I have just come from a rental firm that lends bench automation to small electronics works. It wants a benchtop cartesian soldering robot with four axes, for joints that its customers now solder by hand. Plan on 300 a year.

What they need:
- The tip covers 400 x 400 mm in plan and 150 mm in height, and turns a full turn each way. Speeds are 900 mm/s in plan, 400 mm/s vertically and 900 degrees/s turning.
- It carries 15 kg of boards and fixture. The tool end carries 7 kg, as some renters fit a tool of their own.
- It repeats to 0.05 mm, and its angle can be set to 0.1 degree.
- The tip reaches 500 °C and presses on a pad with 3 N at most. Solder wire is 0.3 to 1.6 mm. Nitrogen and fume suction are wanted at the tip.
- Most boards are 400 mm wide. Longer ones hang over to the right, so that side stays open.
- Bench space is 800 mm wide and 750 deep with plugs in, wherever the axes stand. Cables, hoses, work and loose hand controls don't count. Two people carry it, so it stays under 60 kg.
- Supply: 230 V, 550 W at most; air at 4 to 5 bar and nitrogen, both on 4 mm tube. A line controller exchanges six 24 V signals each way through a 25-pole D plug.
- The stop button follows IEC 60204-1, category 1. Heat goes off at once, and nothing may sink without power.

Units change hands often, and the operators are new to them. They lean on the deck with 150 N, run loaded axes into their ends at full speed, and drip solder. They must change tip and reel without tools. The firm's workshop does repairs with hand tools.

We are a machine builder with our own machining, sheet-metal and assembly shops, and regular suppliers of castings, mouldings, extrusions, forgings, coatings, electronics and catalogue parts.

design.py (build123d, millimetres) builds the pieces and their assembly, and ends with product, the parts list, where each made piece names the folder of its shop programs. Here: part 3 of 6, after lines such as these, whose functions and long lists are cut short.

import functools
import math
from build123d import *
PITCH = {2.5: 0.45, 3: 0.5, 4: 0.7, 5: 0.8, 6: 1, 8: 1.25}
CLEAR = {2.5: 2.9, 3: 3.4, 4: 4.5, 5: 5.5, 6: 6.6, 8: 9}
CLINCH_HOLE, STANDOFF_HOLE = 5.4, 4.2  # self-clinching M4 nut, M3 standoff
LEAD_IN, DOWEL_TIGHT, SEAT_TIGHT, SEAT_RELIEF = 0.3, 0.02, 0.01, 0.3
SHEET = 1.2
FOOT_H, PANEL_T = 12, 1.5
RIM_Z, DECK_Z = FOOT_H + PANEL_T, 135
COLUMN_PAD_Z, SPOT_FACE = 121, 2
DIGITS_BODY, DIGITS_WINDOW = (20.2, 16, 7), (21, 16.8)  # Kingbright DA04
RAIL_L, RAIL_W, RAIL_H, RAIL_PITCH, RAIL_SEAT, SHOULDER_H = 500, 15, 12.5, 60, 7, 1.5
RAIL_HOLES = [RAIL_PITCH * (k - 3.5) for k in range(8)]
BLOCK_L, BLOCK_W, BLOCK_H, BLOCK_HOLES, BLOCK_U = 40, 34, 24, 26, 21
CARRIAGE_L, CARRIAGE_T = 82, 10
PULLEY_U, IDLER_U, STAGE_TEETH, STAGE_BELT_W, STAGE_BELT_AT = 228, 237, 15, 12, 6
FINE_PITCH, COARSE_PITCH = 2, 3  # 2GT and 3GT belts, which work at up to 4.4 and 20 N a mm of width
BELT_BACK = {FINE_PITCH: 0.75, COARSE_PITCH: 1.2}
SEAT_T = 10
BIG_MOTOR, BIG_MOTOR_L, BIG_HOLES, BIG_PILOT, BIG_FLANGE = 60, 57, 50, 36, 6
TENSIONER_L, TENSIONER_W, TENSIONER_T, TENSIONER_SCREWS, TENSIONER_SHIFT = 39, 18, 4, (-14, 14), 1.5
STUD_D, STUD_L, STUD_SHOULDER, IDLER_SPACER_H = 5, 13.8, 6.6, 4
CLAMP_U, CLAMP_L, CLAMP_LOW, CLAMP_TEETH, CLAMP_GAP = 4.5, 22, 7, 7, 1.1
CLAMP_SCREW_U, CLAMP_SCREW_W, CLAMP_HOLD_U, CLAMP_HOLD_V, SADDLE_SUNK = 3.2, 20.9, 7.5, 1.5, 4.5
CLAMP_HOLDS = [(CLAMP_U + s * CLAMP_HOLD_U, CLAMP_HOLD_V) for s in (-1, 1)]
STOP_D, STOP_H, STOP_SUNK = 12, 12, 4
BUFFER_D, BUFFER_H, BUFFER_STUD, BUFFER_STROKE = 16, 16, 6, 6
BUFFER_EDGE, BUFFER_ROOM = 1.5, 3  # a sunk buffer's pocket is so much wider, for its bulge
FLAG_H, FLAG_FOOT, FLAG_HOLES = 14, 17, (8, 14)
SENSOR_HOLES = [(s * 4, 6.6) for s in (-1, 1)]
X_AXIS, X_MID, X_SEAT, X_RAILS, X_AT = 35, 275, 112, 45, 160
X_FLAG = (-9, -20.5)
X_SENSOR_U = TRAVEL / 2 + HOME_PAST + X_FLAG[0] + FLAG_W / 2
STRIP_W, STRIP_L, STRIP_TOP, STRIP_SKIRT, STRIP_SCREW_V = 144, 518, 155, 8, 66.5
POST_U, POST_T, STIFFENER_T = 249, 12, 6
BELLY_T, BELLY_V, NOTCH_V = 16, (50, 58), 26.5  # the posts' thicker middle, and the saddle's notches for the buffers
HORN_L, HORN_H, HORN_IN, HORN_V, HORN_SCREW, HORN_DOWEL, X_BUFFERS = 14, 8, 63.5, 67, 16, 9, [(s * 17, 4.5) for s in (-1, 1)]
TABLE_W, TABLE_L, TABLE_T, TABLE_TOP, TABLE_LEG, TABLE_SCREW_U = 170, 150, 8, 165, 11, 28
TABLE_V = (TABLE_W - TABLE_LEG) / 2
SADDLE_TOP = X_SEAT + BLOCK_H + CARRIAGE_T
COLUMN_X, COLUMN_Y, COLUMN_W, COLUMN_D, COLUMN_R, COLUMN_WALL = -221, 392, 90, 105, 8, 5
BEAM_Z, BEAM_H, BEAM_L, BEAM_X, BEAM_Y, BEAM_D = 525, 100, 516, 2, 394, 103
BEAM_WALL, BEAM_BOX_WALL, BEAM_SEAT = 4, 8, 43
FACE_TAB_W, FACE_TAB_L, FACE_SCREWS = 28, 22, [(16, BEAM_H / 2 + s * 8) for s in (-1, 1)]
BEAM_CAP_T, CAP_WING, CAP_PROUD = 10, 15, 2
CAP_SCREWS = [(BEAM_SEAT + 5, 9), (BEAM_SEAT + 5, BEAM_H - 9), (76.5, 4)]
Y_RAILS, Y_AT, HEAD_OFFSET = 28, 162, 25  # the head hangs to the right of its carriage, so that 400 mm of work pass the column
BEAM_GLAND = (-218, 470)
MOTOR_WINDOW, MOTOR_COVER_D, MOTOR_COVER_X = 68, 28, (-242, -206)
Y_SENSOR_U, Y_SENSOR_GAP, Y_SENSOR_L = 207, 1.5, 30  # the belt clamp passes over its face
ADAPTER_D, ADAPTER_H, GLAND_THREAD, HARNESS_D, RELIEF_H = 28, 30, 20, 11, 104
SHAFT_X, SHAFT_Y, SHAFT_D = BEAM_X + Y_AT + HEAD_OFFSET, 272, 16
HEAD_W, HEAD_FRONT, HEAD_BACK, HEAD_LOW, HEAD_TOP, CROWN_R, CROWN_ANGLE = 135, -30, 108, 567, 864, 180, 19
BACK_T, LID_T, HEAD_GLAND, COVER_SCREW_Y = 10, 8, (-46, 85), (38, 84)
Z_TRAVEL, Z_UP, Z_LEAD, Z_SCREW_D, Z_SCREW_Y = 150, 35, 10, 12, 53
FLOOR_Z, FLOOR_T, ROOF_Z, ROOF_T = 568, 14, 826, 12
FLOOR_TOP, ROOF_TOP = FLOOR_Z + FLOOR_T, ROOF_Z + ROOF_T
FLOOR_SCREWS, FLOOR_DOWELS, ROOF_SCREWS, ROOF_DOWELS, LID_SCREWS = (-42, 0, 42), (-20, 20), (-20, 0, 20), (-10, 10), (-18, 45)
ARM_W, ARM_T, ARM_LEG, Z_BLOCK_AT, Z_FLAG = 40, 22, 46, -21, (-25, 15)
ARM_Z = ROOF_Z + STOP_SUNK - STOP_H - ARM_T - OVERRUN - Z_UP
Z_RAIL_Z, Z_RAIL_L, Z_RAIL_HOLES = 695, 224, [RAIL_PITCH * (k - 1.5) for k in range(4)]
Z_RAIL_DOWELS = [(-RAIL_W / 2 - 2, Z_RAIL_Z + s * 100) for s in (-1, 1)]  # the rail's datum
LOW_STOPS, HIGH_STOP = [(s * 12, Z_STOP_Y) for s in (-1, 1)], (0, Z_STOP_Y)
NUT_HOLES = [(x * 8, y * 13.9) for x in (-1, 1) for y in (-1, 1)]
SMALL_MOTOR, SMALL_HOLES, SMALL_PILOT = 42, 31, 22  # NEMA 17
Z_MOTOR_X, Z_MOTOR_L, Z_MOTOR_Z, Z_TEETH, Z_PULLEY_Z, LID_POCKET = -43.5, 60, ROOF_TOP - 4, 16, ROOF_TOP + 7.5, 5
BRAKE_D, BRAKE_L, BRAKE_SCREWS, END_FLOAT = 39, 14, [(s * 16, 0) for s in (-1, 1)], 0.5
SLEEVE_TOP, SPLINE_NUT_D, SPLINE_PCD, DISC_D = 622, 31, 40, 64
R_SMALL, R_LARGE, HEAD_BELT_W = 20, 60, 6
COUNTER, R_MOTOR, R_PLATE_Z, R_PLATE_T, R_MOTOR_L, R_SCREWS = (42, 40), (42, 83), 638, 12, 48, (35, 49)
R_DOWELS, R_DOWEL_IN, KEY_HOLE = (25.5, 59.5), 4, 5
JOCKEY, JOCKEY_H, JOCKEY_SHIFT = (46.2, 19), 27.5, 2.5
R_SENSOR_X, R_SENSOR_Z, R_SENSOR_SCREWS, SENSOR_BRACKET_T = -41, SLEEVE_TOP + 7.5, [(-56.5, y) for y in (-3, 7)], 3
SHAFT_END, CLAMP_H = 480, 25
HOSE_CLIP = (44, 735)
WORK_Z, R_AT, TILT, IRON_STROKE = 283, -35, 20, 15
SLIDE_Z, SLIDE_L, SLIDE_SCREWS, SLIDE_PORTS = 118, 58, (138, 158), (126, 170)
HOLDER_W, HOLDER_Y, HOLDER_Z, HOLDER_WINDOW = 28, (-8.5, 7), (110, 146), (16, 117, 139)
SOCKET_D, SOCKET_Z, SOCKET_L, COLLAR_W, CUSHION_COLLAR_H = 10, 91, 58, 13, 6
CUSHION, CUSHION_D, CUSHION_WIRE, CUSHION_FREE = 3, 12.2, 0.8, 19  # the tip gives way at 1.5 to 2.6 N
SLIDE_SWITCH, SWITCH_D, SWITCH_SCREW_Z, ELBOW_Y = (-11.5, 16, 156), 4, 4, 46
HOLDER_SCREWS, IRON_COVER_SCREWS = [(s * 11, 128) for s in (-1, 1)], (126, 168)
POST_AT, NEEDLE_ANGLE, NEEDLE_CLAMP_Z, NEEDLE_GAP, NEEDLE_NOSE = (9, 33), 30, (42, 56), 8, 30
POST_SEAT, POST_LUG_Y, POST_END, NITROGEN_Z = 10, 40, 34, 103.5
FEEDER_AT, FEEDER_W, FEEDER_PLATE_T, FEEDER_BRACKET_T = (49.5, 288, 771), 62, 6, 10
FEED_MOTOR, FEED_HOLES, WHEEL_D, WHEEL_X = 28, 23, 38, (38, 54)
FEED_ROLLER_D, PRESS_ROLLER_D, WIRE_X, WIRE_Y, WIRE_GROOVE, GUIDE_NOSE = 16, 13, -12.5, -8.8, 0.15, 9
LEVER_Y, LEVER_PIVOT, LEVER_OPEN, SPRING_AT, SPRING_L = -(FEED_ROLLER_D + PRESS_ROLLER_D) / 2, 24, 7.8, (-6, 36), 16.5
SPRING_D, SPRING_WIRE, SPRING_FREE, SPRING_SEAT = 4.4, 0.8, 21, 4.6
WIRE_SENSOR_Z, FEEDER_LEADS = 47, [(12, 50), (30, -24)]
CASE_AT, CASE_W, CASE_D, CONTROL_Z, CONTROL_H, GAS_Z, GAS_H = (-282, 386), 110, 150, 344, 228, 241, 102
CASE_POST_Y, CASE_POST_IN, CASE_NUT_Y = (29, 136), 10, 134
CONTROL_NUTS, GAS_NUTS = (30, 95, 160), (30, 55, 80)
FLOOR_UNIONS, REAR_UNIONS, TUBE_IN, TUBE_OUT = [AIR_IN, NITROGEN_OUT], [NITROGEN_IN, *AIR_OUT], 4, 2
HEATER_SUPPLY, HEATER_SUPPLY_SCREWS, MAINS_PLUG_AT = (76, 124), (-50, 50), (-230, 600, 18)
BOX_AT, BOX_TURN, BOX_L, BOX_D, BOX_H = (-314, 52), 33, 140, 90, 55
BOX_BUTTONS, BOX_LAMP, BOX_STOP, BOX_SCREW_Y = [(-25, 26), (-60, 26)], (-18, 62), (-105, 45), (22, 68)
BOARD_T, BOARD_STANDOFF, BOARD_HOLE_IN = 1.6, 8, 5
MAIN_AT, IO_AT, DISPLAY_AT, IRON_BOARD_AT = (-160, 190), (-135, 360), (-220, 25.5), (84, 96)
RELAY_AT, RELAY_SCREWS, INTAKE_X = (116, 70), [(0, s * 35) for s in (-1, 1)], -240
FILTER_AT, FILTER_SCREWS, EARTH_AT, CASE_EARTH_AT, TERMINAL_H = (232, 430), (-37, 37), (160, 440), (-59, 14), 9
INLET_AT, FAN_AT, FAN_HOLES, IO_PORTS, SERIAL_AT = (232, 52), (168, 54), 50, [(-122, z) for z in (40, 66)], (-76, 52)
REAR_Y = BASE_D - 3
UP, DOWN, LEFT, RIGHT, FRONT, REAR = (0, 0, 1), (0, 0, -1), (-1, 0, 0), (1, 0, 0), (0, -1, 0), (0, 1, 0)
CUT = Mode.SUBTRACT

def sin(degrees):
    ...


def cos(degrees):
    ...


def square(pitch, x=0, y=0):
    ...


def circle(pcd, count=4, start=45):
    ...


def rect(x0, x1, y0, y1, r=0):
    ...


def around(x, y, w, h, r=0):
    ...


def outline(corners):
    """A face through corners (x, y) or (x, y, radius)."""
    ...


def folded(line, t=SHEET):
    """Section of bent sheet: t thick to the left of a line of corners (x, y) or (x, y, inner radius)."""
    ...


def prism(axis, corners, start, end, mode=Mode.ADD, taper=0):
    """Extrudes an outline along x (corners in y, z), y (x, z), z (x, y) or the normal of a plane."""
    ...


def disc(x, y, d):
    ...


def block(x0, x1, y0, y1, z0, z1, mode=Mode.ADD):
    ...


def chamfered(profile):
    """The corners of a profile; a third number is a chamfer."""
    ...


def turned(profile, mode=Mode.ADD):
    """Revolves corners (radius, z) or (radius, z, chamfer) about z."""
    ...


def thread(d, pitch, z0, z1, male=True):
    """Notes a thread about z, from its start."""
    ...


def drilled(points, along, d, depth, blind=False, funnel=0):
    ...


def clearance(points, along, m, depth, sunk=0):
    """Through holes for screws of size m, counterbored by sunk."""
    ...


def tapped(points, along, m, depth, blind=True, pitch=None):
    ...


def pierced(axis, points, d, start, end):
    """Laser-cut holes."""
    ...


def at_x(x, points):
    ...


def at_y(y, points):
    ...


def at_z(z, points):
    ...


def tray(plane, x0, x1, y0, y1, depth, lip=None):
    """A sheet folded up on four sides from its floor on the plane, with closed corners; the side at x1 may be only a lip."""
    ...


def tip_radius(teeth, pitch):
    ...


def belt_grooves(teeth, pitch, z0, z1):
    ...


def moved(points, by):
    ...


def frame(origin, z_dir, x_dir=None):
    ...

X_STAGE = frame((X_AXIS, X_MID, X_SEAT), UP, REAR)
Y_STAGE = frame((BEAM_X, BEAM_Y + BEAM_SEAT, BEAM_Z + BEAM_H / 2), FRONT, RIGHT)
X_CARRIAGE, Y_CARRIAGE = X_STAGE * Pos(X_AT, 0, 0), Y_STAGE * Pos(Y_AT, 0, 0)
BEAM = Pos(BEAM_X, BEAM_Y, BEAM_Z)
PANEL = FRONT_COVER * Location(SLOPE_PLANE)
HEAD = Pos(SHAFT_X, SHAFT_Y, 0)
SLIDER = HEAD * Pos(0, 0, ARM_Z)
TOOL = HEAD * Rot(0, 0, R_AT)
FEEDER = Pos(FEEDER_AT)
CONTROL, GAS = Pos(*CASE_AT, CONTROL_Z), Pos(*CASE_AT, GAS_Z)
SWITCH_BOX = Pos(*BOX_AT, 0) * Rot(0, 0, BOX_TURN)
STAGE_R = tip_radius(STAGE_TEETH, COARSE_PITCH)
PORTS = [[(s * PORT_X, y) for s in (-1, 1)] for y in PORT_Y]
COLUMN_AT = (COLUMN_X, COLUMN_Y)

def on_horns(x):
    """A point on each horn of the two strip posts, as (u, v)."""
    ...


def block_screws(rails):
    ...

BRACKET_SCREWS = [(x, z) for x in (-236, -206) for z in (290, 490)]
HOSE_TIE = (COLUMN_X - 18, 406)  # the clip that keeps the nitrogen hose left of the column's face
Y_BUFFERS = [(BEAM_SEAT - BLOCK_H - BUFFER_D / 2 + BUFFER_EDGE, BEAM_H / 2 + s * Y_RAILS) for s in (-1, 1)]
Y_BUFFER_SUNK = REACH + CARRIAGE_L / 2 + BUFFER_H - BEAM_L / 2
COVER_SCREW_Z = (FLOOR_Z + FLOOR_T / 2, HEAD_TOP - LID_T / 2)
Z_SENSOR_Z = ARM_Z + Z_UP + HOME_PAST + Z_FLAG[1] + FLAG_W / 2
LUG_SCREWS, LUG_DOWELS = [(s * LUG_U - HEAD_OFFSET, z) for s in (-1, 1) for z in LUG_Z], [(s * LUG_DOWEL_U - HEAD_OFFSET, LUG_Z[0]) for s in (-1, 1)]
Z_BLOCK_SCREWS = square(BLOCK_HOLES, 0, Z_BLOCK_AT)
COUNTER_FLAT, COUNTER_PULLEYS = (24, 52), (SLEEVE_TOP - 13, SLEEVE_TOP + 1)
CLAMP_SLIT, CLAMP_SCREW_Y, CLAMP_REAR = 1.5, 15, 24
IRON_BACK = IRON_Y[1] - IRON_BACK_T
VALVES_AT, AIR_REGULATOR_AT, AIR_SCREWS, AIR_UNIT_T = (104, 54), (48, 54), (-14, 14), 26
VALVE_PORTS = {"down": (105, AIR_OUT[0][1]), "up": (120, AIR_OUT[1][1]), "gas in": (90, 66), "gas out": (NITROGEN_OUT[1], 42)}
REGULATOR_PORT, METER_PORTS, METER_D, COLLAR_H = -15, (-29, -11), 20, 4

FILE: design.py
CASE_NUTS = [CONTROL_Z + z for z in CONTROL_NUTS] + [GAS_Z + z for z in GAS_NUTS]


def make_case_bracket():
    """Angle between the column's rear and the cases' right sides, from its outer corner."""
    x, y = CASE_AT[0], COLUMN_Y + COLUMN_D
    with BuildPart() as bracket:
        prism("z", folded([(0, 36), (0, 0), (90, 0)], 3), GAS_Z + 18, CONTROL_Z + 175)
        pierced("y", [(bx - x, z) for bx, z in BRACKET_SCREWS], CLEAR[5], 0, 3)
        pierced("y", [(COLUMN_X - x, HOSE_TIE[1])], CLEAR[4], 0, 3)
        pierced("x", [(CASE_AT[1] + CASE_NUT_Y - y, z) for z in CASE_NUTS], CLEAR[4], 0, 3)
        pierced("x", [(CASE_AT[1] + CASE_POST_Y[1] - y, z) for z in (CONTROL_Z + CASE_POST_IN, GAS_Z + GAS_H - CASE_POST_IN)], 7, 0, 3)
    return bracket.part


BOX_FEET = [(x, y) for x in (-18, 18 - BOX_L) for y in (14, BOX_D - 14)]


def make_box_cover():
    with BuildPart() as cover:
        tray(Plane((0, 0, BOX_H), x_dir=REAR, z_dir=DOWN), 0, BOX_D, -BOX_L, 0, BOX_H - 3)
        for x, y in BOX_BUTTONS:
            prism("z", around(x, y, 20, 20), BOX_H - SHEET, BOX_H, CUT)
        pierced("z", [BOX_LAMP], 12, BOX_H - SHEET, BOX_H)
        pierced("z", [BOX_STOP], 22.3, BOX_H - SHEET, BOX_H)  # IEC 60947-5-1, 22 mm
        pierced("x", [(y, 15) for y in BOX_SCREW_Y], CLEAR[4], -BOX_L, 0)
        pierced("x", [(BOX_D / 2, 34)], 12.2, -BOX_L, -BOX_L + SHEET)
    return cover.part


def make_box_floor():
    with BuildPart() as floor:
        prism("y", folded([(SHEET - BOX_L, 22), (SHEET - BOX_L, 3), (-SHEET, 3), (-SHEET, 22)]), 2, BOX_D - 2)
        pierced("x", [(y, 15) for y in BOX_SCREW_Y], CLINCH_HOLE, -BOX_L, 0)
    return floor.part


# ---------------------------------------------------------------- bought parts

HEX_KEY = {"ISO4762": {2.5: 2, 3: 2.5, 4: 3, 5: 4, 8: 6}, "ISO7380": {3: 2, 4: 2.5, 5: 3}, "ISO4026": {2.5: 1.3, 3: 1.5, 4: 2}, "ISO4017": {3: 5.5}}
HEAD_D = {"ISO4762": {2.5: 4.5, 3: 5.5, 4: 7, 5: 8.5, 8: 13}, "ISO7380": {3: 5.7, 4: 7.6, 5: 9.5}}


def hexagon(across_flats):
    return circle(across_flats / cos(30), 6, 0)


def make_screw(standard, m, length):
    r, tip = m / 2, min(0.12 * m, 0.6)
    with BuildPart() as screw:
        if standard in ("ISO4026", "ISO4017"):
            top, head = 0, [(r, 0)]
        elif standard == "ISO4762":
            top, head = m, [(r, 0), (HEAD_D[standard][m] / 2, 0), (HEAD_D[standard][m] / 2, m, 0.1 * m)]
        else:
            top, R = 0.55 * m, HEAD_D[standard][m] / 2
            head = [(r, 0), (R, 0), (R, 0.15 * top), (0.85 * R, 0.55 * top), (0.47 * R, top)]
        turned([(0, -length), (r, -length, tip), *head, (0, top)])
        if standard == "ISO4017":
            prism("z", hexagon(HEX_KEY[standard][m]), 0, 2 * m / 3)
        else:
            prism("z", hexagon(HEX_KEY[standard][m]), top - (0.36 if standard == "ISO7380" else 0.55) * m, top, CUT)
    return screw.part


def make_thumb_screw(length):
    with BuildPart() as screw:
        turned([(0, -length), (1.5, -length, LEAD_IN), (1.5, 0), (4, 0, LEAD_IN), (4, 4, LEAD_IN), (0, 4)])
        thread(3, 0.5, -length, 0)
    return screw.part


def make_shoulder_screw(d, length, m, tip, head):
    with BuildPart() as screw:
        turned([(0, -length - tip), (m / 2, -length - tip, LEAD_IN), (m / 2, -length), (d / 2, -length), (d / 2, 0), (head / 2, 0), (head / 2, 2, 0.2), (0, 2)])
        thread(m, PITCH[m], -length - tip, -length)
        prism("z", hexagon(m - 1), 0, 2, CUT)
    return screw.part


def make_grommet(d, wall):
    """From the near face of its wall."""
    with BuildPart() as grommet:
        turned([(d / 2 - 1, 1), (d / 2 + 1.2, 1, 0.4), (d / 2 + 1.2, 0), (d / 2, 0), (d / 2, -wall), (d / 2 + 0.5, -wall), (d / 2 - 0.3, -wall - 1.5), (d / 2 - 1, -wall - 1.5)])
    return grommet.part


def make_mains_plug():
    """CEE 7/7, from its cord's end."""
    with BuildPart() as plug:
        turned([(0, 0), (5, 0), (7, 18), (13, 28), (18, 34), (18, 52, 1), (0, 52)])
        for s in (-1, 1):
            prism("z", disc(0, s * 9.5, 4.8), 52, 71)
    return plug.part


def make_nut(m, across_flats, h):
    with BuildPart() as nut:
        prism("z", hexagon(across_flats), 0, h)
        pierced("z", [(0, 0)], m, 0, h)
    return nut.part


def make_dowel(d, length):
    with BuildPart() as dowel:
        turned([(0, 0), (d / 2, 0, d / 10), (d / 2, length, d / 10), (0, length)])
    return dowel.part


def make_clinch_nut():
    with BuildPart() as nut:
        turned([(2, -0.9), (CLINCH_HOLE / 2, -0.9), (CLINCH_HOLE / 2, 0), (3.95, 0), (3.95, 2), (2, 2)])
    return nut.part


def make_standoff():
    with BuildPart() as standoff:
        turned([(1.5, 0), (STANDOFF_HOLE / 2, 0), (STANDOFF_HOLE / 2, BOARD_STANDOFF), (1.5, BOARD_STANDOFF)])
    return standoff.part


def make_bumper(d, h):
    with BuildPart() as bumper:
        turned([(0, -h), (0.42 * d, -h), (d / 2, 0), (0, 0)])
    return bumper.part


def make_buffer(d, h):
    """From the face that it is screwed to."""
    with BuildPart() as buffer:
        turned([(0, -BUFFER_STUD), (2, -BUFFER_STUD, LEAD_IN), (2, 0), (d / 2, 0), (d / 2, h, BUFFER_EDGE), (0, h)])
        thread(4, PITCH[4], -BUFFER_STUD, 0)
    return buffer.part


def make_washer():
    with BuildPart() as washer:
        turned(rect(1.6, 3.5, 0, 0.5))
    return washer.part


def make_foot():
    with BuildPart() as foot:
        turned([(6, 0), (13, 0, 1), (15, FOOT_H), (2.75, FOOT_H), (2.75, FOOT_H - 6), (6, FOOT_H - 6)])
    return foot.part


def make_jack_post():
    with BuildPart() as post:
        prism("z", hexagon(4.8), 0, 4.8)
        turned([(0, -5), (1.5, -5, LEAD_IN), (1.5, 0), (0, 0)])
        thread(3, 0.5, -5, 0)
    return post.part


def make_hole_plug():
    with BuildPart() as plug:
        turned([(0, -1), (6, -1), (6, -10), (6.7, -10), (7.35, -BEAM_BOX_WALL - 0.05), (6.9, -BEAM_BOX_WALL - 0.05), (6.9, 0), (8, 0), (8, 0.8, 0.5), (0, 0.8)])
    return plug.part


def make_gland():
    with BuildPart() as gland:
        turned([(3.5, -8), (6, -8), (6, 5.5), (8.4, 5.5), (8.4, 16), (6, 22), (3.5, 22)])
        prism("z", hexagon(15), 0, 3.5)
        pierced("z", [(0, 0)], 7, 0, 3.5)
    return gland.part


def make_bulkhead():
    with BuildPart() as union:
        prism("z", hexagon(12), 0, 4)
        turned([(0, -13), (5, -13, 0.5), (5, 0), (4.8, 4), (4.8, 10, 0.5), (0, 10)])
        for d, start, end in ((4.1, -13, -TUBE_IN), (3, -TUBE_IN, TUBE_OUT), (4.1, TUBE_OUT, 10)):  # a tube's stop on each side of the wall
            pierced("z", [(0, 0)], d, start, end)
        thread(10, 1, -13, 0)
    return union.part


def make_speed_controller():
    """Swivel elbow with a needle on its axis, which throttles the air that leaves the cylinder; the tube comes in along x."""
    z = ELBOW_Y - IRON_BACK
    with BuildPart() as valve:
        turned([(0, -4), (2.5, -4, LEAD_IN), (2.5, 0), (4, 0), (4, z - 5), (4.8, z - 5), (4.8, z + 5), (3.5, z + 5), (3.5, z + 7), (1.5, z + 7), (1.5, z + 10), (3, z + 10), (3, z + 14, 0.5), (0, z + 14)])
        prism("x", disc(0, z, 8.5), 0, 19)
        pierced("x", [(0, z)], 4.1, 8, 19)
        pierced("x", [(0, z)], 2, -1, 8)
        pierced("z", [(0, 0)], 2, -4, z + 1.5)
        thread(5, 0.8, -4, 0)
    return valve.part


def make_strain_relief():
    """Spiral gland for the harness; its turns are drawn as rings."""
    ribs, bore = [], HARNESS_D / 2 + 0.3
    for k in range(8):
        r, z = 15 - 0.55 * k, 27 + 9.6 * k
        ribs += [(r - 3.2, z), (r, z + 2), (r, z + 7), (r - 3.4, z + 8.6)]
    with BuildPart() as relief:
        turned([(bore, -10), (GLAND_THREAD / 2, -10, 1), (GLAND_THREAD / 2, 0), (17, 0, 1), (17, 20), (15, 26), *ribs, (bore + 1.5, RELIEF_H), (bore, RELIEF_H)])
        thread(GLAND_THREAD, 1.5, -10, 0)
    return relief.part


def make_hose_clip():
    """A strap that opens for the hoses; it is drawn as a closed ring."""
    with BuildPart() as clip:
        prism("x", disc(0, 13, 26), -6, 6)
        prism("z", rect(-6, 6, -23, 0, 2), 0, 2)
        pierced("x", [(0, 13)], 22, -6, 6)
        pierced("z", [(0, -18)], CLEAR[4], 0, 2)
    return clip.part


BEARINGS = {"684": (4, 9, 4), "685": (5, 11, 5), "688": (8, 16, 5), "696": (6, 15, 5), "6001": (12, 28, 8), "6808": (40, 52, 7)}


def make_ring(number, outer):
    bore, outside, width = BEARINGS[number]
    split = (bore + 0.32 * (outside - bore)) / 2
    with BuildPart() as ring:
        turned(rect(split + 0.22, outside / 2, 0, width) if outer else rect(bore / 2, split, 0, width))
    return ring.part


def make_locknut(d, nose, outside, h):
    """Bearing locknut; its nose bears on the inner ring only."""
    with BuildPart() as nut:
        turned([(d / 2, 0), (nose / 2, 0), (nose / 2, 0.28 * h), (outside / 2, 0.28 * h), (outside / 2, h), (d / 2, h)])
        for x, y in circle(outside, 4, 0):
            prism("z", around(x, y, 2.5, 2.5), 0, h, CUT)
        thread(d, 1, 0, h, male=False)
    return nut.part


def make_wiper():
    """Its lip is drawn as it lies on the shaft."""
    with BuildPart() as wiper:
        turned([(9.5, 0), (12.15, 0), (12.15, 4, 0.4), (9.5, 4), (9.5, 1.5), (SHAFT_D / 2, 0.6), (SHAFT_D / 2, 0)])
    return wiper.part


def rail_section(play=0.0):
    w, side = RAIL_W / 2 + play, [(0, 0), (0, 5.5), (-1.8, 7), (-1.8, 8.5), (0, 10), (0, RAIL_H + play)]
    return [(w + x, z) for x, z in side] + [(-w - x, z) for x, z in side[::-1]]


def make_rail(length, holes):
    with BuildPart() as rail:
        prism("x", rail_section(), -length / 2, length / 2)
        clearance([(u, 0, RAIL_H) for u in holes], DOWN, 4, RAIL_H, sunk=RAIL_H - RAIL_SEAT)
    return rail.part


def make_block(length, holes):
    with BuildPart() as runner:
        block(-length / 2 + 6, length / 2 - 6, -BLOCK_W / 2, BLOCK_W / 2, 4.5, BLOCK_H)
        block(-length / 2, length / 2, -BLOCK_W / 2 + 0.5, BLOCK_W / 2 - 0.5, 4.5, BLOCK_H - 0.5)
        prism("x", rail_section(0.04), -length, length, CUT)
        tapped([(u, s * BLOCK_HOLES / 2, BLOCK_H) for u in holes for s in (-1, 1)], DOWN, 4, 7.5)
    return runner.part


ENCODER_SCREWS, ENCODER_H, TURN_ENCODER_H = [(s * 11, 0) for s in (-1, 1)], 12, 21


def motor_case(side, length, pilot, shaft, corner):
    """Flange face on z = 0."""
    h, c = side / 2, corner
    prism("z", chamfered([(x, y, c) for x, y, _ in around(0, 0, side, side)]), -length, 0)
    prism("z", disc(0, 0, pilot - 0.04), 0, 1.5)
    pierced("z", [(0, 0)], shaft + 0.08, -length, 1.5)
    pierced("z", [(0, 0)], h + 0.4, -length + 8, -8)


def make_stage_motor():
    with BuildPart() as motor:
        motor_case(BIG_MOTOR, BIG_MOTOR_L, BIG_PILOT, 8, 1.5)
        for x, y in square(BIG_MOTOR):
            prism("z", around(x, y, 20, 20, 5), -BIG_MOTOR_L, -BIG_FLANGE, CUT)
        clearance(at_z(0, square(BIG_HOLES)), DOWN, 4, BIG_FLANGE)
        tapped(at_z(-BIG_MOTOR_L, ENCODER_SCREWS), UP, 2.5, 5)
    return motor.part


def make_small_motor(length):
    with BuildPart() as motor:
        motor_case(SMALL_MOTOR, length, SMALL_PILOT, 5, 4)
        tapped(at_z(0, square(SMALL_HOLES)), DOWN, 3, 5)
        tapped(at_z(-length, ENCODER_SCREWS), UP, 2.5, 5.6)
    return motor.part


def make_feed_motor():
    with BuildPart() as motor:
        motor_case(FEED_MOTOR, 31, SMALL_PILOT, 5, 1)
        tapped(at_z(0, square(FEED_HOLES)), DOWN, 2.5, 4.6)
    return motor.part


def make_rotor(side, length, d, out, tail):
    """Rotor and shaft, with a flat on +x at each end that carries something."""
    with BuildPart() as rotor:
        turned([(0, -length - tail), (2.5, -length - tail, LEAD_IN), (2.5, -length), *([(d / 2, -length)] if d > 5 else []), (d / 2, -length + 8.05), (side / 4, -length + 8.05),
                (side / 4, -8.05), (d / 2, -8.05), (d / 2, out, LEAD_IN), (0, out)])
        block(d / 2 - 0.5, d, -d, d, 4, out, CUT)
        block(2, d, -d, d, -length - tail, -length - 2, CUT)
    return rotor.part


def make_encoder(h):
    with BuildPart() as encoder:
        prism("z", around(0, 0, 30, 24, 5), -h, 0)
        block(15, 19, -6, 6, -10, -3)  # its socket
        drilled([(0, 0, 0)], DOWN, 5.1, ENCODER_H)
        clearance(at_z(0, ENCODER_SCREWS), DOWN, 2.5, h)
    return encoder.part


def make_brake():
    with BuildPart() as brake:
        turned([(6.05, 0), (BRAKE_D / 2, 0), (BRAKE_D / 2, BRAKE_L, 0.5), (6.05, BRAKE_L), (6.05, 5.05), (12.05, 5.05), (12.05, 1.95), (6.05, 1.95)])
        clearance(at_z(BRAKE_L, BRAKE_SCREWS), DOWN, 3, BRAKE_L)
    return brake.part


def make_brake_hub():
    """With its friction disc; its bore slides on the screw's flat."""
    with BuildPart() as hub:
        turned([(4.01, 1), (6, 1), (6, 2), (12, 2), (12, 5), (6, 5), (6, BRAKE_L - 1), (4.01, BRAKE_L - 1, LEAD_IN)])
        block(3.51, 5, -3, 3, 1, BRAKE_L - 2)
    return hub.part


HUB_H = 6

def make_pulley(teeth, pitch, bore, width):
    """Hub, teeth and flange from z = 0; the set screw comes in along x."""
    r, top = tip_radius(teeth, pitch), HUB_H + width + 1
    hub = 8 if r < 12 else 10
    with BuildPart() as pulley:
        waist = [(hub, HUB_H - 1), (r + 1.7, HUB_H - 1), (r + 1.7, HUB_H)] if r + 1 > hub else [(hub, HUB_H)]
        turned([(bore / 2, 0), (hub, 0), *waist, (r, HUB_H), (r, top), (r + 1.7, top), (r + 1.7, top + 1), (bore / 2, top + 1)])
        belt_grooves(teeth, pitch, HUB_H, top)
        tapped([(hub, 0, HUB_H / 2)], LEFT, 3, hub - 1.5, blind=False)
    return pulley.part


IDLER_HUB_L, IDLER_RACE_D = STAGE_BELT_W + 2, 9


def make_stage_idler():
    """Toothed like the stage's pulley, between two flanges; from the end of its hub."""
    race, flange, l = IDLER_RACE_D / 2, STAGE_R + 1.7, IDLER_HUB_L
    half = [(race, 1), (race - 0.5, 1), (race - 0.5, -0.5), (flange, -0.5), (flange, 0.5), (STAGE_R, 0.5)]
    with BuildPart() as idler:
        turned(half + [(r, l - z) for r, z in half[::-1]])
        belt_grooves(STAGE_TEETH, COARSE_PITCH, 0.5, l - 0.5)
    return idler.part


def make_stage_idler_hub():
    """The inner rings and balls of the idler's bearings, drawn as one sleeve with a collar."""
    half = [(STUD_D / 2, 0), (STUD_SHOULDER / 2, 0), (STUD_SHOULDER / 2, 1.05), (IDLER_RACE_D / 2 - 0.04, 1.05)]
    with BuildPart() as hub:
        turned(half + [(r, IDLER_HUB_L - z) for r, z in half[::-1]])
    return hub.part


def make_belt(pitch, width, *wheels):
    """Anticlockwise round wheels (x, y, radius); one of negative radius runs on its back. Its teeth are left off."""
    with BuildPart() as belt:
        for grow, mode in ((BELT_BACK[pitch], Mode.ADD), (0, CUT)):
            spans = []
            for (x0, y0, r0), (x1, y1, r1) in zip(wheels, wheels[1:] + wheels[:1]):
                a = math.degrees(math.atan2(y1 - y0, x1 - x0) - math.acos((r0 - r1) / math.hypot(x1 - x0, y1 - y0)))
                spans.append([Vector(x, y) + Vector(cos(a), sin(a)) * (r + grow) for x, y, r in ((x0, y0, r0), (x1, y1, r1))])
            edges = [edge for (p, q), (following, _) in zip(spans, spans[1:] + spans[:1]) for edge in (Edge.make_line(p, q), Edge.make_tangent_arc(q, q - p, following))]
            prism("z", Face(Wire(edges)), 0, width, mode)
    return belt.part


def make_sensor():
    """Slotted photo sensor: the flag passes along y."""
    with BuildPart() as sensor:
        prism("y", [(-6.7, 0), (6.7, 0), (6.7, 14), (3, 14), (3, 5), (-3, 5), (-3, 14), (-6.7, 14)], -3, 3)
        block(-6.7, 6.7, 3, 10, 0, 2.5)
        pierced("z", SENSOR_HOLES, 3.2, 0, 2.5)
    return sensor.part


def make_proximity_sensor():
    """From its face."""
    with BuildPart() as sensor:
        turned([(0, -Y_SENSOR_L), (4, -Y_SENSOR_L, 0.5), (4, 0, LEAD_IN), (0, 0)])
        thread(8, 1, -Y_SENSOR_L, 0)
    return sensor.part


def make_ball_screw():
    """From the floor plate's face. It hangs from its top; its foot slides freely in the brake's hub, and carries the floating bearing. The ball track is left off."""
    r, seat = Z_SCREW_D / 2, ROOF_Z + 2 - FLOOR_TOP
    top = Z_PULLEY_Z + 14 - FLOOR_TOP
    with BuildPart() as screw:
        turned([(0, -5 - END_FLOAT), (3, -5 - END_FLOAT, LEAD_IN), (3, -END_FLOAT), (4, -END_FLOAT, 0.2), (4, BRAKE_L + 1), (r, BRAKE_L + 1), (r, seat - 5), (5, seat - 5), (5, seat), (4, seat), (4, top, LEAD_IN), (0, top)])
        thread(8, 1, seat + 17, seat + 10)
        for z0, z1 in ((-END_FLOAT, BRAKE_L), (seat + 17.5, top)):
            block(3.5, 5, -5, 5, z0, z1, CUT)
    return screw.part


def make_ball_nut():
    with BuildPart() as nut:
        turned([(0, -6), (20, -6), (20, 0), (11.98, 0), (11.98, 24, 0.5), (0, 24)])
        for s in (-1, 1):
            block(s * 13, s * 21, -21, 21, -6, 0, CUT)
        pierced("z", [(0, 0)], Z_SCREW_D + 0.08, -6, 24)
        pierced("z", NUT_HOLES, CLEAR[3], -6, 0)
    return nut.part


def spline_tracks(z0, z1, depth, width, mode):
    for s in (-1, 1):
        block(s * (SHAFT_D / 2 - depth), s * (SHAFT_D / 2 + 1), -width / 2, width / 2, z0, z1, mode)


def make_spline_shaft():
    r, seat = SHAFT_D / 2, ARM_Z + ARM_T - 16 - SHAFT_END
    with BuildPart() as shaft:
        turned([(0, 0), (r, 0, 0.5), (r, seat), (6, seat), (6, seat + 25, 0.5), (0, seat + 25)])
        thread(12, 1, seat + 25, seat + 16)
        spline_tracks(0, seat, 1.2, 3, CUT)
        block(-r, r, -r, -r + 0.5, 0, CLAMP_H - 3, CUT)
    return shaft.part


def make_spline_nut():
    with BuildPart() as nut:
        turned([(SHAFT_D / 2 + 0.04, -43), (SPLINE_NUT_D / 2, -43, 0.5), (SPLINE_NUT_D / 2, 0), (25.5, 0), (25.5, 7), (SHAFT_D / 2 + 0.04, 7)])
        spline_tracks(-43, 7, 1.15, 2.92, Mode.ADD)
        pierced("z", circle(SPLINE_PCD), CLEAR[4], 0, 7)
    return nut.part


def slide_key(z0, z1, play, mode):
    prism("z", [(-2.5 - play, 11.9), (2.5 + play, 11.9), (2.5 + play, 14 - play), (5 + play, 14 - play), (5 + play, 17 + play), (-5 - play, 17 + play), (-5 - play, 14 - play), (-2.5 - play, 14 - play)], z0, z1, mode)


SLIDE_RODS = [(s * 9, 21) for s in (-1, 1)]


def make_air_slide():
    with BuildPart() as body:
        prism("z", rect(-14, 14, 12, IRON_BACK, 1), 0, SLIDE_L)
        slide_key(23 - IRON_STROKE, 50, 0.05, CUT)
        pierced("z", SLIDE_RODS, 3.1, 0, 45)
        pierced("z", [SLIDE_SWITCH[:2]], SWITCH_D, 0, SLIDE_L)  # 4 mm C-slot for the switch
        block(-14, SLIDE_SWITCH[0], SLIDE_SWITCH[1] - 1.4, SLIDE_SWITCH[1] + 1.4, 0, SLIDE_L, CUT)
        tapped([(0, IRON_BACK, z - SLIDE_Z) for z in SLIDE_SCREWS], FRONT, 4, 7)
        tapped([(0, IRON_BACK, z - SLIDE_Z) for z in SLIDE_PORTS], FRONT, 5, 5)
    return body.part


def make_air_slide_table():
    with BuildPart() as table:
        prism("x", [(7, -8), (26, -8), (26, -0.5), (11.95, -0.5), (11.95, 52), (7, 52)], -HOLDER_W / 2, HOLDER_W / 2)
        slide_key(23, 50, 0, Mode.ADD)
        for x, y in SLIDE_RODS:
            prism("z", disc(x, y, 3), -1, 40)
        tapped([(x, 7, z - SLIDE_Z) for x, z in HOLDER_SCREWS], REAR, 3, 4.95, blind=False)
    return table.part


def make_slide_switch():
    """Its set screw bears on the slot's floor and wedges it under the lips."""
    r, length = SWITCH_D / 2 - 0.02, SLIDE_Z + SLIDE_L - SLIDE_SWITCH[2]
    with BuildPart() as switch:
        turned([(0, 0), (r, 0, LEAD_IN), (r, length), (0, length)])
        tapped([(-r, 0, SWITCH_SCREW_Z)], RIGHT, 2.5, 2 * r, blind=False)
    return switch.part


def make_cartridge_socket():
    """Its shoulder ends the cushion's travel. Nitrogen comes in by the barbed nipple and fills a ring chamber round the cartridge."""
    r, gas, shoulder = SOCKET_D / 2 - 0.015, NITROGEN_Z - SOCKET_Z, HOLDER_Z[0] - CUSHION - SOCKET_Z
    with BuildPart() as socket:
        turned([(3.03, 0), (5, 0, 0.5), (5, 9.5), (6, 9.5), (6, shoulder), (r, shoulder), (r, SOCKET_L, 1), (0, SOCKET_L), (0, 35), (3.03, 35), (3.03, gas + 2), (4.2, gas + 2), (4.2, gas - 2), (3.03, gas - 2)])
        prism("y", disc(0, gas, 2.8), 5, 11)
        prism("y", disc(0, gas, 3.4), 11, 14, taper=8)
        pierced("y", [(0, gas)], 1.8, 2, 14)
        thread(10, 1, 0, 9)
    return socket.part


def make_cartridge():
    """From its tip, which is a blunt cone. Nitrogen enters by two holes, runs down between heater and sleeve, and leaves by the nozzle round the tip."""
    collar, gas = SOCKET_Z - IRON_STROKE, NITROGEN_Z - IRON_STROKE
    with BuildPart() as cartridge:
        turned([(0, 0), (0.6, 0), (2, 16), (2, gas + 2), (2.7, gas + 2), (2.7, 17), (2, 8), (2.3, 8), (3, 17),
                (3, collar - 4), (4.3, collar - 4), (4.3, collar), (3, collar), (3, collar + 34, 0.5), (0, collar + 34)])
        for s in (-1, 1):
            pierced("y", [(0, gas)], 2, s * 2.1, s * 3)
    return cartridge.part


def make_needle():
    """For wire to 1.6 mm, with a funnel at its tail."""
    l = NEEDLE_NOSE - NEEDLE_GAP
    with BuildPart() as needle:
        turned([(0.9, 0), (1.05, 0), (1.25, 3), (1.25, l - 3), (2, l - 3), (2, l), (1.5, l), (1.5, l + 4.5), (1.25, l + 4.5), (0.9, l + 3)])
        thread(3, 0.5, l + 4.5, l)
    return needle.part


def make_heater_plug():
    with BuildPart() as plug:
        turned([(0, -7), (4.5, -7, 0.5), (4.5, 6), (5.5, 6), (5.5, 18), (5, 18), (5, 29), (3.5, 37), (0, 37)])
    return plug.part


def make_jam_sensor():
    """In the outlet; the feed tube's fitting is its lower end."""
    with BuildPart() as sensor:
        turned([(1, -5), (2.5, -5, LEAD_IN), (2.5, 0), (5, 0), (5, 10), (4, 11), (2.6, 16), (2.2, 44), (1.55, 44), (1.55, 12), (1, 12)])
        thread(5, 0.8, -5, 0)
    return sensor.part


def make_spring():
    """At its fitted length."""
    with BuildPart() as spring:
        turned(rect(SPRING_D / 2 - SPRING_WIRE, SPRING_D / 2, 0, SPRING_L))
    return spring.part


def snap_body(w, h, depth, bezel, t=SHEET):
    """The body of a snap-in unit, behind a panel whose face is z = 0, and its bezel (w, h, height)."""
    block(-w / 2 + 0.1, w / 2 - 0.1, -h / 2 + 0.1, h / 2 - 0.1, -depth, 0)
    prism("z", around(0, 0, *bezel[:2], 1), 0, bezel[2])
    for s in (-1, 1):
        prism("x", [(s * (h / 2 - 0.1), -t - 0.05), (s * (h / 2 + 0.4), -t - 0.05), (s * (h / 2 - 0.1), -t - 5)], -2.5, 2.5)


def make_regulator():
    with BuildPart() as unit:
        snap_body(45, 45, 68, (49, 49, 5))
        block(-19, 19, -9, 19, 4.4, 5, CUT)
        for k in range(4):
            block(-19 + 10 * k, -11 + 10 * k, -20, -14, 5, 5.8)
    return unit.part


def make_regulator_window():
    with BuildPart() as window:
        block(-19, 19, -9, 19, 4.4, 4.9)
    return window.part


def collars(axis, points, face, way):
    """Push-in ports for 4 mm tube."""
    for x, y in points:
        prism(axis, disc(x, y, 8), face, face + way * COLLAR_H)
    pierced(axis, points, 4.1, face, face + way * COLLAR_H)


def make_flow_meter():
    with BuildPart() as unit:
        snap_body(76, 23, METER_D, (81, 28, 4))
        collars("z", [(x, 0) for x in METER_PORTS], -METER_D, -1)
        block(-36, 36, -9.5, 9.5, 3, 4, CUT)
        prism("z", disc(24, -0.5, 15), 3, 9)
        for y in (-4, 3):
            prism("z", disc(9, y, 4), 3, 4.5)
    return unit.part


def make_meter_window():
    with BuildPart() as window:
        block(-23, 0, -7, 6.5, 3, 3.5)
    return window.part


def make_rocker():
    with BuildPart() as switch:
        snap_body(13, 20, 17, (16, 24, 2))
        prism("x", [(-8.5, 2), (8.5, 2), (8.5, 5), (0, 3), (-8.5, 2.5)], -5, 5)
    return switch.part


def make_square_button(w):
    with BuildPart() as button:
        snap_body(w, w, 24, (w + 2.5, w + 2.5, 3))
        prism("z", around(0, 0, w - 1, w - 1, 1), 3, 6)
    return button.part


def make_lamp(d):
    r = d / 2
    with BuildPart() as lamp:
        turned([(0, -13), (r - 0.1, -13), (r - 0.1, -5), (r + 0.35, -SHEET - 0.05), (r - 0.1, -SHEET - 0.05), (r - 0.1, 0), (r + 1.2, 0), (r + 1.2, 2, 0.6), (r - 1, 2), (r - 1.8, 4), (0, 4.5)])
    return lamp.part


def make_fuse_holder():
    with BuildPart() as holder:
        turned([(0, -30), (6.4, -30), (6.4, -5), (6.9, -SHEET - 0.05), (6.4, -SHEET - 0.05), (6.4, 0), (8, 0), (8, 3, 0.5), (5.5, 3), (5.5, 7, 0.5), (0, 7)])
        block(-0.6, 0.6, -6, 6, 5.5, 7, CUT)
    return holder.part


def make_stop_button():
    with BuildPart() as button:
        turned([(0, -40), (11, -40), (11, -5), (11.55, -SHEET - 0.05), (11, -SHEET - 0.05), (11, 0), (14.5, 0), (14.5, 8), (9, 8), (9, 16), (19, 16), (19, 24, 3), (0, 27)])
    return button.part


def make_mains_inlet():
    with BuildPart() as inlet:
        snap_body(28, 48, 30, (32, 56, 2.5), PANEL_T)
        prism("z", chamfered([(-12, -22), (12, -22), (12, -6, 4), (-12, -6, 4)]), -14, 2.5, CUT)
        block(-9, 9, 10, 22, 2.5, 5.5)
    return inlet.part


def make_serial_jack():
    with BuildPart() as jack:
        snap_body(15, 19, 28, (18, 22, 1.5), PANEL_T)
        block(-6, 6, -4, 5, -12, 1.5, CUT)
    return jack.part


def dsub_shell(pitch, grow=0.0):
    w, h = (pitch - 8.4) / 2 + grow, 4 + grow
    return [(-w + 1.4, -h, 2), (w - 1.4, -h, 2), (w, h, 2), (-w, h, 2)]


def make_dsub_socket(pitch):
    """Its flange lies behind the panel, on z = 0."""
    with BuildPart() as socket:
        prism("z", around(0, 0, pitch + 6, 12.5, 1), -4, 0)
        prism("z", dsub_shell(pitch), -10, 7)
        tapped([(s * pitch / 2, 0, 0) for s in (-1, 1)], DOWN, 3, 4, blind=False)
    return socket.part


def make_dsub_plug(pitch):
    w = pitch / 2 + 3.5
    with BuildPart() as plug:
        prism("y", [(-w, 6.4), (w, 6.4), (w, 20, 2), (w - 7.5, 24), (w - 8, 42, 3), (8 - w, 42, 3), (7.5 - w, 24), (-w, 20, 2)], -8, 8)
        prism("z", dsub_shell(pitch, 0.5), 1.6, 6.4)
        prism("z", dsub_shell(pitch), 1.6, 7, CUT)
        prism("z", disc(0, 0, 12), 42, 50)
        for s in (-1, 1):
            prism("z", disc(s * pitch / 2, 0, 5), 18, 42)
    return plug.part


def make_digits():
    with BuildPart() as digits:
        prism("z", around(0, 0, *DIGITS_BODY[:2]), 0, DIGITS_BODY[2])
    return digits.part


def make_key():
    with BuildPart() as key:
        block(-3, 3, -3, 3, 0, 4)
        turned([(0, 4), (4.4, 4), (4.4, BOARD_STANDOFF + 1.5, 0.6), (0, BOARD_STANDOFF + 1.5)])
    return key.part


def make_supply(w, l, screws, m):
    with BuildPart() as supply:
        prism("x", [(-l / 2, 0), (l / 2, 0), (l / 2, 16), (l / 2 - 14, 16), (l / 2 - 14, 30), (-l / 2, 30)], -w / 2, w / 2)
        for k in range(-4, 5):
            block(k * 9 - 1.5, k * 9 + 1.5, -l / 2 + 12, l / 2 - 28, 28.5, 30, CUT)
        tapped(at_z(0, screws), UP, m, 5.5)
    return supply.part


def make_safety_relay():
    """Lying on its side, with a ledge for its terminals."""
    with BuildPart() as relay:
        prism("x", [(-57, 0), (57, 0), (57, 16), (43, 16), (43, 22.5), (-57, 22.5)], -48, 48)
        tapped(at_z(0, RELAY_SCREWS), UP, 3, 5.5)
    return relay.part


def make_terminals(poles):
    """Barrier strip, 11 from screw to screw."""
    with BuildPart() as strip:
        block(-5.5 * poles - 1, 5.5 * poles + 1, -5.5, 5.5, 0, TERMINAL_H)
        for k in range(poles):
            x = 11 * (k - (poles - 1) / 2)
            block(x - 4.5, x + 4.5, -4.5, 5.5, TERMINAL_H - 1.5, TERMINAL_H, CUT)
    return strip.part


def make_lock_washer():
    with BuildPart() as washer:
        turned([(2.15, 0), (4, 0), (4, 0.5), (2.15, 0.5)])
    return washer.part


def make_filter():
    with BuildPart() as unit:
        prism("z", around(0, 0, 46, 60, 4), 0, 29)
        prism("z", around(0, 0, 18, 86, 4), 0, 1)
        pierced("z", [(0, y) for y in FILTER_SCREWS], CLEAR[4], 0, 1)
    return unit.part


def make_fan():
    with BuildPart() as fan:
        prism("z", around(0, 0, 60, 60, 4), 0, 20)
        pierced("z", [(0, 0)], 57, 0, 20)
        prism("z", disc(0, 0, 26), 1, 19)
        for k in range(7):
            prism("z", Rot(0, 0, 360 * k / 7) * outline([(11, -3), (29, -3), (29, -1), (11, 3)]), 4, 16)
        tapped(at_z(0, square(FAN_HOLES)), UP, 4, 20, blind=False)
    return fan.part


def make_valves():
    with BuildPart() as valves:
        block(-20, 20, -24, 24, 0, AIR_UNIT_T)
        collars("z", [(z - VALVES_AT[1], y - VALVES_AT[0]) for y, z in VALVE_PORTS.values()], AIR_UNIT_T, 1)
        collars("y", [(0, AIR_UNIT_T / 2)], -24, -1)
        tapped([(z, 0, 0) for z in AIR_SCREWS], UP, 3, 6)
    return valves.part


def make_air_regulator():
    with BuildPart() as regulator:
        block(-20, 20, -13, 13, 0, AIR_UNIT_T)
        turned([(0, AIR_UNIT_T), (10, AIR_UNIT_T), (10, 40), (12, 40), (12, 58, 1.5), (0, 58)])
        collars("z", [(REGULATOR_PORT, 0)], AIR_UNIT_T, 1)
        collars("y", [(0, AIR_UNIT_T / 2)], 13, 1)
        tapped([(z, 0, 0) for z in AIR_SCREWS], UP, 3, 6)
    return regulator.part


# ---------------------------------------------------------------- fastenings

# Set screws, locknuts, shoulder screws, the reel's spindle and all screws on table, head and iron go in with medium thread locker.
# The M40 locknut preloads the two 6808 through their balls: it is set to 1 N m, and no more.
FITTINGS = []
SCREW_STANDARDS = {"Cap screw": "ISO4762", "Button screw": "ISO7380", "Strip screw": "ISO7380", "Set screw": "ISO4026", "Hex screw": "ISO4017"}


def fit(group, piece, body, place, points, way, into=None, join="press"):
    """Lists small parts of one group: their z points along way, in the frame of place."""
    for p in points:
        name = f"{piece}-{sum(f['piece'] == piece for f in FITTINGS) + 1}"
        FITTINGS.append(dict(group=group, piece=piece, name=name, body=body, at=place * frame(p, way), into=into, join=join))


def copies(piece, shape=None):
    if shape is None:
        kind, _, size = piece.rpartition(" M")
        shape = make_screw(SCREW_STANDARDS[kind], *(float(v) for v in size.split("x")))
    return [f["at"] * shape for f in FITTINGS if f["piece"] == piece]


def names(group):
    return [f["name"] for f in FITTINGS if f["group"] == group]


def set_screw(group, body, pulley, bore):
    fit(group, "Set screw M3x4", body, pulley, [(bore / 2 + 3.5, 0, HUB_H / 2)], RIGHT)


def sensor_screws(group, body, sensor, piece="Button screw M3x8"):
    fit(group, piece, body, sensor, at_z(2.5, SENSOR_HOLES), UP)


def flag_screws(group, body, flag):
    fit(group, "Button screw M3x6", body, flag, [(x, 0, SHEET) for x in FLAG_HOLES], UP)


HERE = Pos(0, 0, 0)
STAGES = {"x": (X_STAGE, X_CARRIAGE, X_RAILS, "table"), "y": (Y_STAGE, Y_CARRIAGE, Y_RAILS, "head")}
STAGE_MOTORS = [stage * Pos(-PULLEY_U, 0, -SEAT_T) for stage, *_ in STAGES.values()]
STAGE_PULLEYS = [stage * Pos(-PULLEY_U, 0, STAGE_BELT_AT - 0.5 - HUB_H) for stage, *_ in STAGES.values()]
IDLERS = [*(stage * Pos(IDLER_U, 0, 0) for stage, *_ in STAGES.values()), HEAD * Pos(*JOCKEY, FLOOR_TOP + JOCKEY_H - TENSIONER_T - 1)]
IDLER_RINGS = [IDLERS[2] * Pos(0, 0, TENSIONER_T + w) for w in (1, 6 + IDLER_SPACER_H)]
Z_MOTOR = HEAD * Pos(Z_MOTOR_X, Z_SCREW_Y, Z_MOTOR_Z) * Rot(0, 0, -90)
R_MOTOR_AT = HEAD * frame((*R_MOTOR, R_PLATE_Z + R_PLATE_T), DOWN, FRONT)
Z_SCREW = HEAD * Pos(0, Z_SCREW_Y, 0) * Rot(0, 0, -90)
COUNTERSHAFT = HEAD * Pos(*COUNTER, 0)
Z_PULLEYS = [Z_MOTOR * Pos(0, 0, Z_PULLEY_Z - Z_MOTOR_Z), Z_SCREW * Pos(0, 0, Z_PULLEY_Z)]
R_PULLEY = R_MOTOR_AT * Pos(0, 0, R_PLATE_Z + R_PLATE_T - COUNTER_PULLEYS[1] - 2 * HUB_H - HEAD_BELT_W - 1)
FEED_MOTOR_AT = FEEDER * frame((FEEDER_PLATE_T, 0, 0), LEFT, REAR)
FEED_ROLLER, THUMBWHEEL = FEEDER * frame((-1, 0, 0), LEFT, REAR), FEEDER * frame((WHEEL_X[1], 0, 0), LEFT, REAR)
PRESS_ROLLER = FEEDER * frame((WIRE_X, LEVER_Y, 0), LEFT)
BRAKE = HEAD * Pos(0, Z_SCREW_Y, FLOOR_TOP)
ENCODERS = [*(m * Pos(0, 0, -BIG_MOTOR_L) for m in STAGE_MOTORS), Z_MOTOR * Pos(0, 0, -Z_MOTOR_L) * Rot(0, 0, 180)]
TURN_ENCODER = R_MOTOR_AT * Pos(0, 0, -R_MOTOR_L)
Y_SENSOR = Y_STAGE * Pos(Y_SENSOR_U, 0, CLAMP_LOW - Y_SENSOR_GAP)
FLAGS = [X_CARRIAGE * frame((*X_FLAG, BLOCK_H), DOWN, REAR),
         SLIDER * frame((Z_FLAG[0], HEAD_BACK - BLOCK_H, Z_FLAG[1]), REAR, RIGHT)]
SENSORS = [X_STAGE * frame((X_SENSOR_U, X_FLAG[1], 0), UP, REAR),
           HEAD * frame((Z_FLAG[0], HEAD_BACK, Z_SENSOR_Z), FRONT, RIGHT),
           HEAD * frame((R_SENSOR_X, 0, R_SENSOR_Z), RIGHT, DOWN),
           FEEDER * frame((0, WIRE_Y, WIRE_SENSOR_Z), LEFT, FRONT)]
HOSE_CLIPS = [HEAD * frame((HOSE_CLIP[0], HEAD_BACK + BACK_T, HOSE_CLIP[1]), REAR, LEFT), TOOL * frame((-9, CLAMP_REAR, SHAFT_END + 22.5), REAR, LEFT),
              frame((HOSE_TIE[0], COLUMN_Y + COLUMN_D + 3, HOSE_TIE[1]), REAR, DOWN)]
GLANDS = [Pos(*BEAM_GLAND, BEAM_Z + BEAM_H), HEAD * Pos(*HEAD_GLAND, HEAD_TOP)]
MOTOR_COVER = frame((sum(MOTOR_COVER_X) / 2, BEAM_Y + BEAM_D + MOTOR_COVER_D, BEAM_Z + BEAM_H / 2), FRONT, RIGHT)
BOARD_Z = FOOT_H - PANEL_T + BOARD_STANDOFF
DISPLAY = PANEL * Pos(*DISPLAY_AT, -BOARD_STANDOFF - BOARD_T)
IRON_BOARD_PLACE = CONTROL * frame((BOARD_STANDOFF - CASE_W, *IRON_BOARD_AT), RIGHT, UP)
HEATER_SUPPLY_AT = CONTROL * frame((-SHEET, *HEATER_SUPPLY), LEFT, REAR)
FAN = frame((FAN_AT[0], REAR_Y - PANEL_T, FAN_AT[1]), FRONT, RIGHT)
BOX_TOP = SWITCH_BOX * Pos(0, 0, BOX_H)


def on_front(place, at, y=0.0):
    return place * frame((at[0], y, at[1]), FRONT, RIGHT)


def on_rear(at, y=REAR_Y):
    return frame((at[0], y, at[1]), REAR, LEFT)


for (axis, (stage, carriage, rails, mover)), k in zip(STAGES.items(), (0, 1)):
    fit(f"{axis} rails", "Cap screw M4x16", "frame", stage, [(u, s * rails, RAIL_SEAT) for u in RAIL_HOLES for s in (-1, 1)], UP)
    fit(f"{axis} motor", "Cap screw M4x14", "frame", STAGE_MOTORS[k], at_z(-BIG_FLANGE, square(BIG_HOLES)), DOWN)
    fit(f"{axis} encoder", "Cap screw M2.5x16", "frame", ENCODERS[k], at_z(-ENCODER_H, ENCODER_SCREWS), DOWN)
    set_screw(f"{axis} pulley", f"{axis} motor", STAGE_PULLEYS[k], 8)
    fit(f"{axis} tensioner", "Button screw M4x12", "frame", IDLERS[k], [(u, 0, TENSIONER_T) for u in TENSIONER_SCREWS], UP)
    fit(f"{axis} clamp plate", "Button screw M3x10", mover, carriage, [(CLAMP_U + s * CLAMP_SCREW_U, STAGE_R + CLAMP_GAP + SHEET, CLAMP_SCREW_W) for s in (-1, 1)], REAR)
fit("x clamp", "Cap screw M3x12", "table", X_CARRIAGE, at_z(BLOCK_H + CARRIAGE_T - SADDLE_SUNK, CLAMP_HOLDS), UP)
fit("x blocks", "Cap screw M4x12", "table", X_CARRIAGE, at_z(BLOCK_H + CARRIAGE_T - SADDLE_SUNK, block_screws(X_RAILS)), UP)
fit("y clamp", "Hex screw M3x16", "head", Y_CARRIAGE, at_z(BLOCK_H + CARRIAGE_T, CLAMP_HOLDS), UP)  # a spanner reaches them behind the head
fit("y blocks", "Cap screw M4x16", "head", Y_CARRIAGE, at_z(BLOCK_H + CARRIAGE_T, block_screws(Y_RAILS)), UP)
flag_screws("x flag", "table", FLAGS[0])
sensor_screws("x sensor", "frame", SENSORS[0])
fit("y sensor", "Sensor nut", "frame", Y_STAGE, [(Y_SENSOR_U, 0, 0)], UP)
for k, (at, body) in enumerate(zip(IDLERS, ("frame", "frame", "head")), 1):
    fit(f"idler washer {k}", "Washer", body, at, [(0, 0, TENSIONER_T + 11 + IDLER_SPACER_H)], UP)
    fit(f"idler screw {k}", "Button screw M3x6", body, at, [(0, 0, TENSIONER_T + 11.5 + IDLER_SPACER_H)], UP)

# Base, table, column and beam
fit("table", "Cap screw M4x20", "table", X_CARRIAGE, [(i * TABLE_SCREW_U, j * TABLE_V, TABLE_TOP - 6 - X_SEAT) for i in (-1, 1) for j in (-1, 1)], UP)
fit("table dowels", "Dowel 4x12", "table", X_CARRIAGE, [(0, s * TABLE_V, SADDLE_TOP - 6 - X_SEAT) for s in (-1, 1)], UP, "Saddle-1")
fit("strip", "Strip screw M3x25", "frame", X_STAGE, [(i * POST_U, j * STRIP_SCREW_V, STRIP_TOP - X_SEAT) for i in (-1, 1) for j in (-1, 1)], UP)
for k, s in enumerate((-1, 1), 1):
    fit(f"x stop {k}", "Buffer", "frame", X_STAGE, [(s * (POST_U - BELLY_T / 2), v, DECK_Z + w - X_SEAT) for v, w in X_BUFFERS], (-s, 0, 0))
    fit(f"y stop {k}", "Buffer", "frame", BEAM, at_x(s * (BEAM_L / 2 + Y_BUFFER_SUNK), Y_BUFFERS), (-s, 0, 0))
    fit(f"cap {k}", "Button screw M4x16", "frame", BEAM, at_x(s * (BEAM_L / 2 + BEAM_CAP_T), CAP_SCREWS), (s, 0, 0))
    fit("face cover", "Button screw M3x14", "frame", BEAM, at_x(s * (BEAM_L / 2 + BEAM_CAP_T), FACE_SCREWS), (s, 0, 0))
fit("horn dowels", "Dowel 4x12", "frame", X_STAGE, at_z(DECK_Z - 6 - X_SEAT, on_horns(HORN_DOWEL)), UP, "Base-1")
fit("horns", "Cap screw M4x16", "frame", X_STAGE, at_z(DECK_Z + HORN_H - X_SEAT, on_horns(HORN_SCREW)), UP)
fit("column dowels", "Dowel 8x16", "frame", HERE, at_z(DECK_Z + 9, moved(PORTS[1], COLUMN_AT)), DOWN, "Column-1")
fit("column", "Cap screw M8x30", "frame", HERE, at_z(COLUMN_PAD_Z, moved(PORTS[0] + PORTS[2], COLUMN_AT)), DOWN)
fit("beam dowels", "Dowel 8x16", "frame", HERE, at_z(BEAM_Z - 12, moved(PORTS[0], COLUMN_AT)), UP, "Column-1")
fit("beam", "Cap screw M8x25", "frame", HERE, at_z(BEAM_Z + BEAM_BOX_WALL, moved(PORTS[1] + PORTS[2], COLUMN_AT)), UP)
fit("plugs", "Hole plug", "frame", HERE, at_z(BEAM_Z + BEAM_H, moved(PORTS[1] + PORTS[2], COLUMN_AT)), UP, "Beam-1", "snap")
fit("motor cover", "Button screw M3x6", "frame", HERE, [(x, BEAM_Y + BEAM_D + SHEET, BEAM_Z + z) for x in MOTOR_COVER_X for z in (4, BEAM_H - 4)], REAR)

# Head. The Z rail lies against its two dowels. The screws of spline housing and ball nut are tightened last, with the slider run down to its low stop.
BACK_REAR = HEAD_BACK + BACK_T
fit("head dowels", "Dowel 4x12", "head", HEAD, at_y(BACK_REAR + 6, LUG_DOWELS), FRONT, "Carriage-1")
fit("head", "Cap screw M4x16", "head", HEAD, at_y(HEAD_BACK + 4.5, LUG_SCREWS), FRONT)
fit("floor dowels", "Dowel 4x12", "head", HEAD, [(x, HEAD_BACK - 6, COVER_SCREW_Z[0]) for x in FLOOR_DOWELS], REAR, "Floor plate-1")
fit("floor", "Cap screw M5x16", "head", HEAD, [(x, BACK_REAR - 5.5, COVER_SCREW_Z[0]) for x in FLOOR_SCREWS], REAR)
fit("roof", "Cap screw M4x16", "head", HEAD, [(x, BACK_REAR - 4.5, ROOF_Z + ROOF_T / 2) for x in ROOF_SCREWS], REAR)
fit("roof dowels", "Dowel 4x16", "head", HEAD, [(x, HEAD_BACK - 6, ROOF_Z + ROOF_T / 2) for x in ROOF_DOWELS], REAR, "Roof plate-1")
fit("r plate", "Cap screw M4x12", "head", HEAD, [(x, BACK_REAR - 4.5, R_PLATE_Z + R_PLATE_T / 2) for x in R_SCREWS], REAR)
fit("r dowels", "Dowel 4x12", "head", HEAD, [(x, HEAD_BACK - R_DOWEL_IN, R_PLATE_Z + R_PLATE_T / 2) for x in R_DOWELS], REAR, "R plate-1")
fit("rail dowels", "Dowel 4x12", "head", HEAD, at_y(HEAD_BACK + 8.5, Z_RAIL_DOWELS), FRONT, "Back plate-1")
fit("lid", "Button screw M3x16", "head", HEAD, [(x, BACK_REAR, COVER_SCREW_Z[1]) for x in LID_SCREWS], REAR)
fit("z rail", "Cap screw M4x16", "head", HEAD, [(0, HEAD_BACK - RAIL_SEAT, Z_RAIL_Z + z) for z in Z_RAIL_HOLES], FRONT)
fit("z stop 1", "Stop", "head", HEAD, at_z(FLOOR_TOP - STOP_SUNK, LOW_STOPS), UP)
fit("z stop 2", "Stop", "head", HEAD, [(*HIGH_STOP, ROOF_Z + STOP_SUNK)], DOWN)

fit("z block", "Cap screw M4x14", "slider", SLIDER, at_y(HEAD_BACK - BLOCK_H - 8, Z_BLOCK_SCREWS), FRONT)
fit("ball nut", "Cap screw M3x12", "slider", SLIDER, at_z(-6, moved(NUT_HOLES, (0, Z_SCREW_Y))), DOWN)
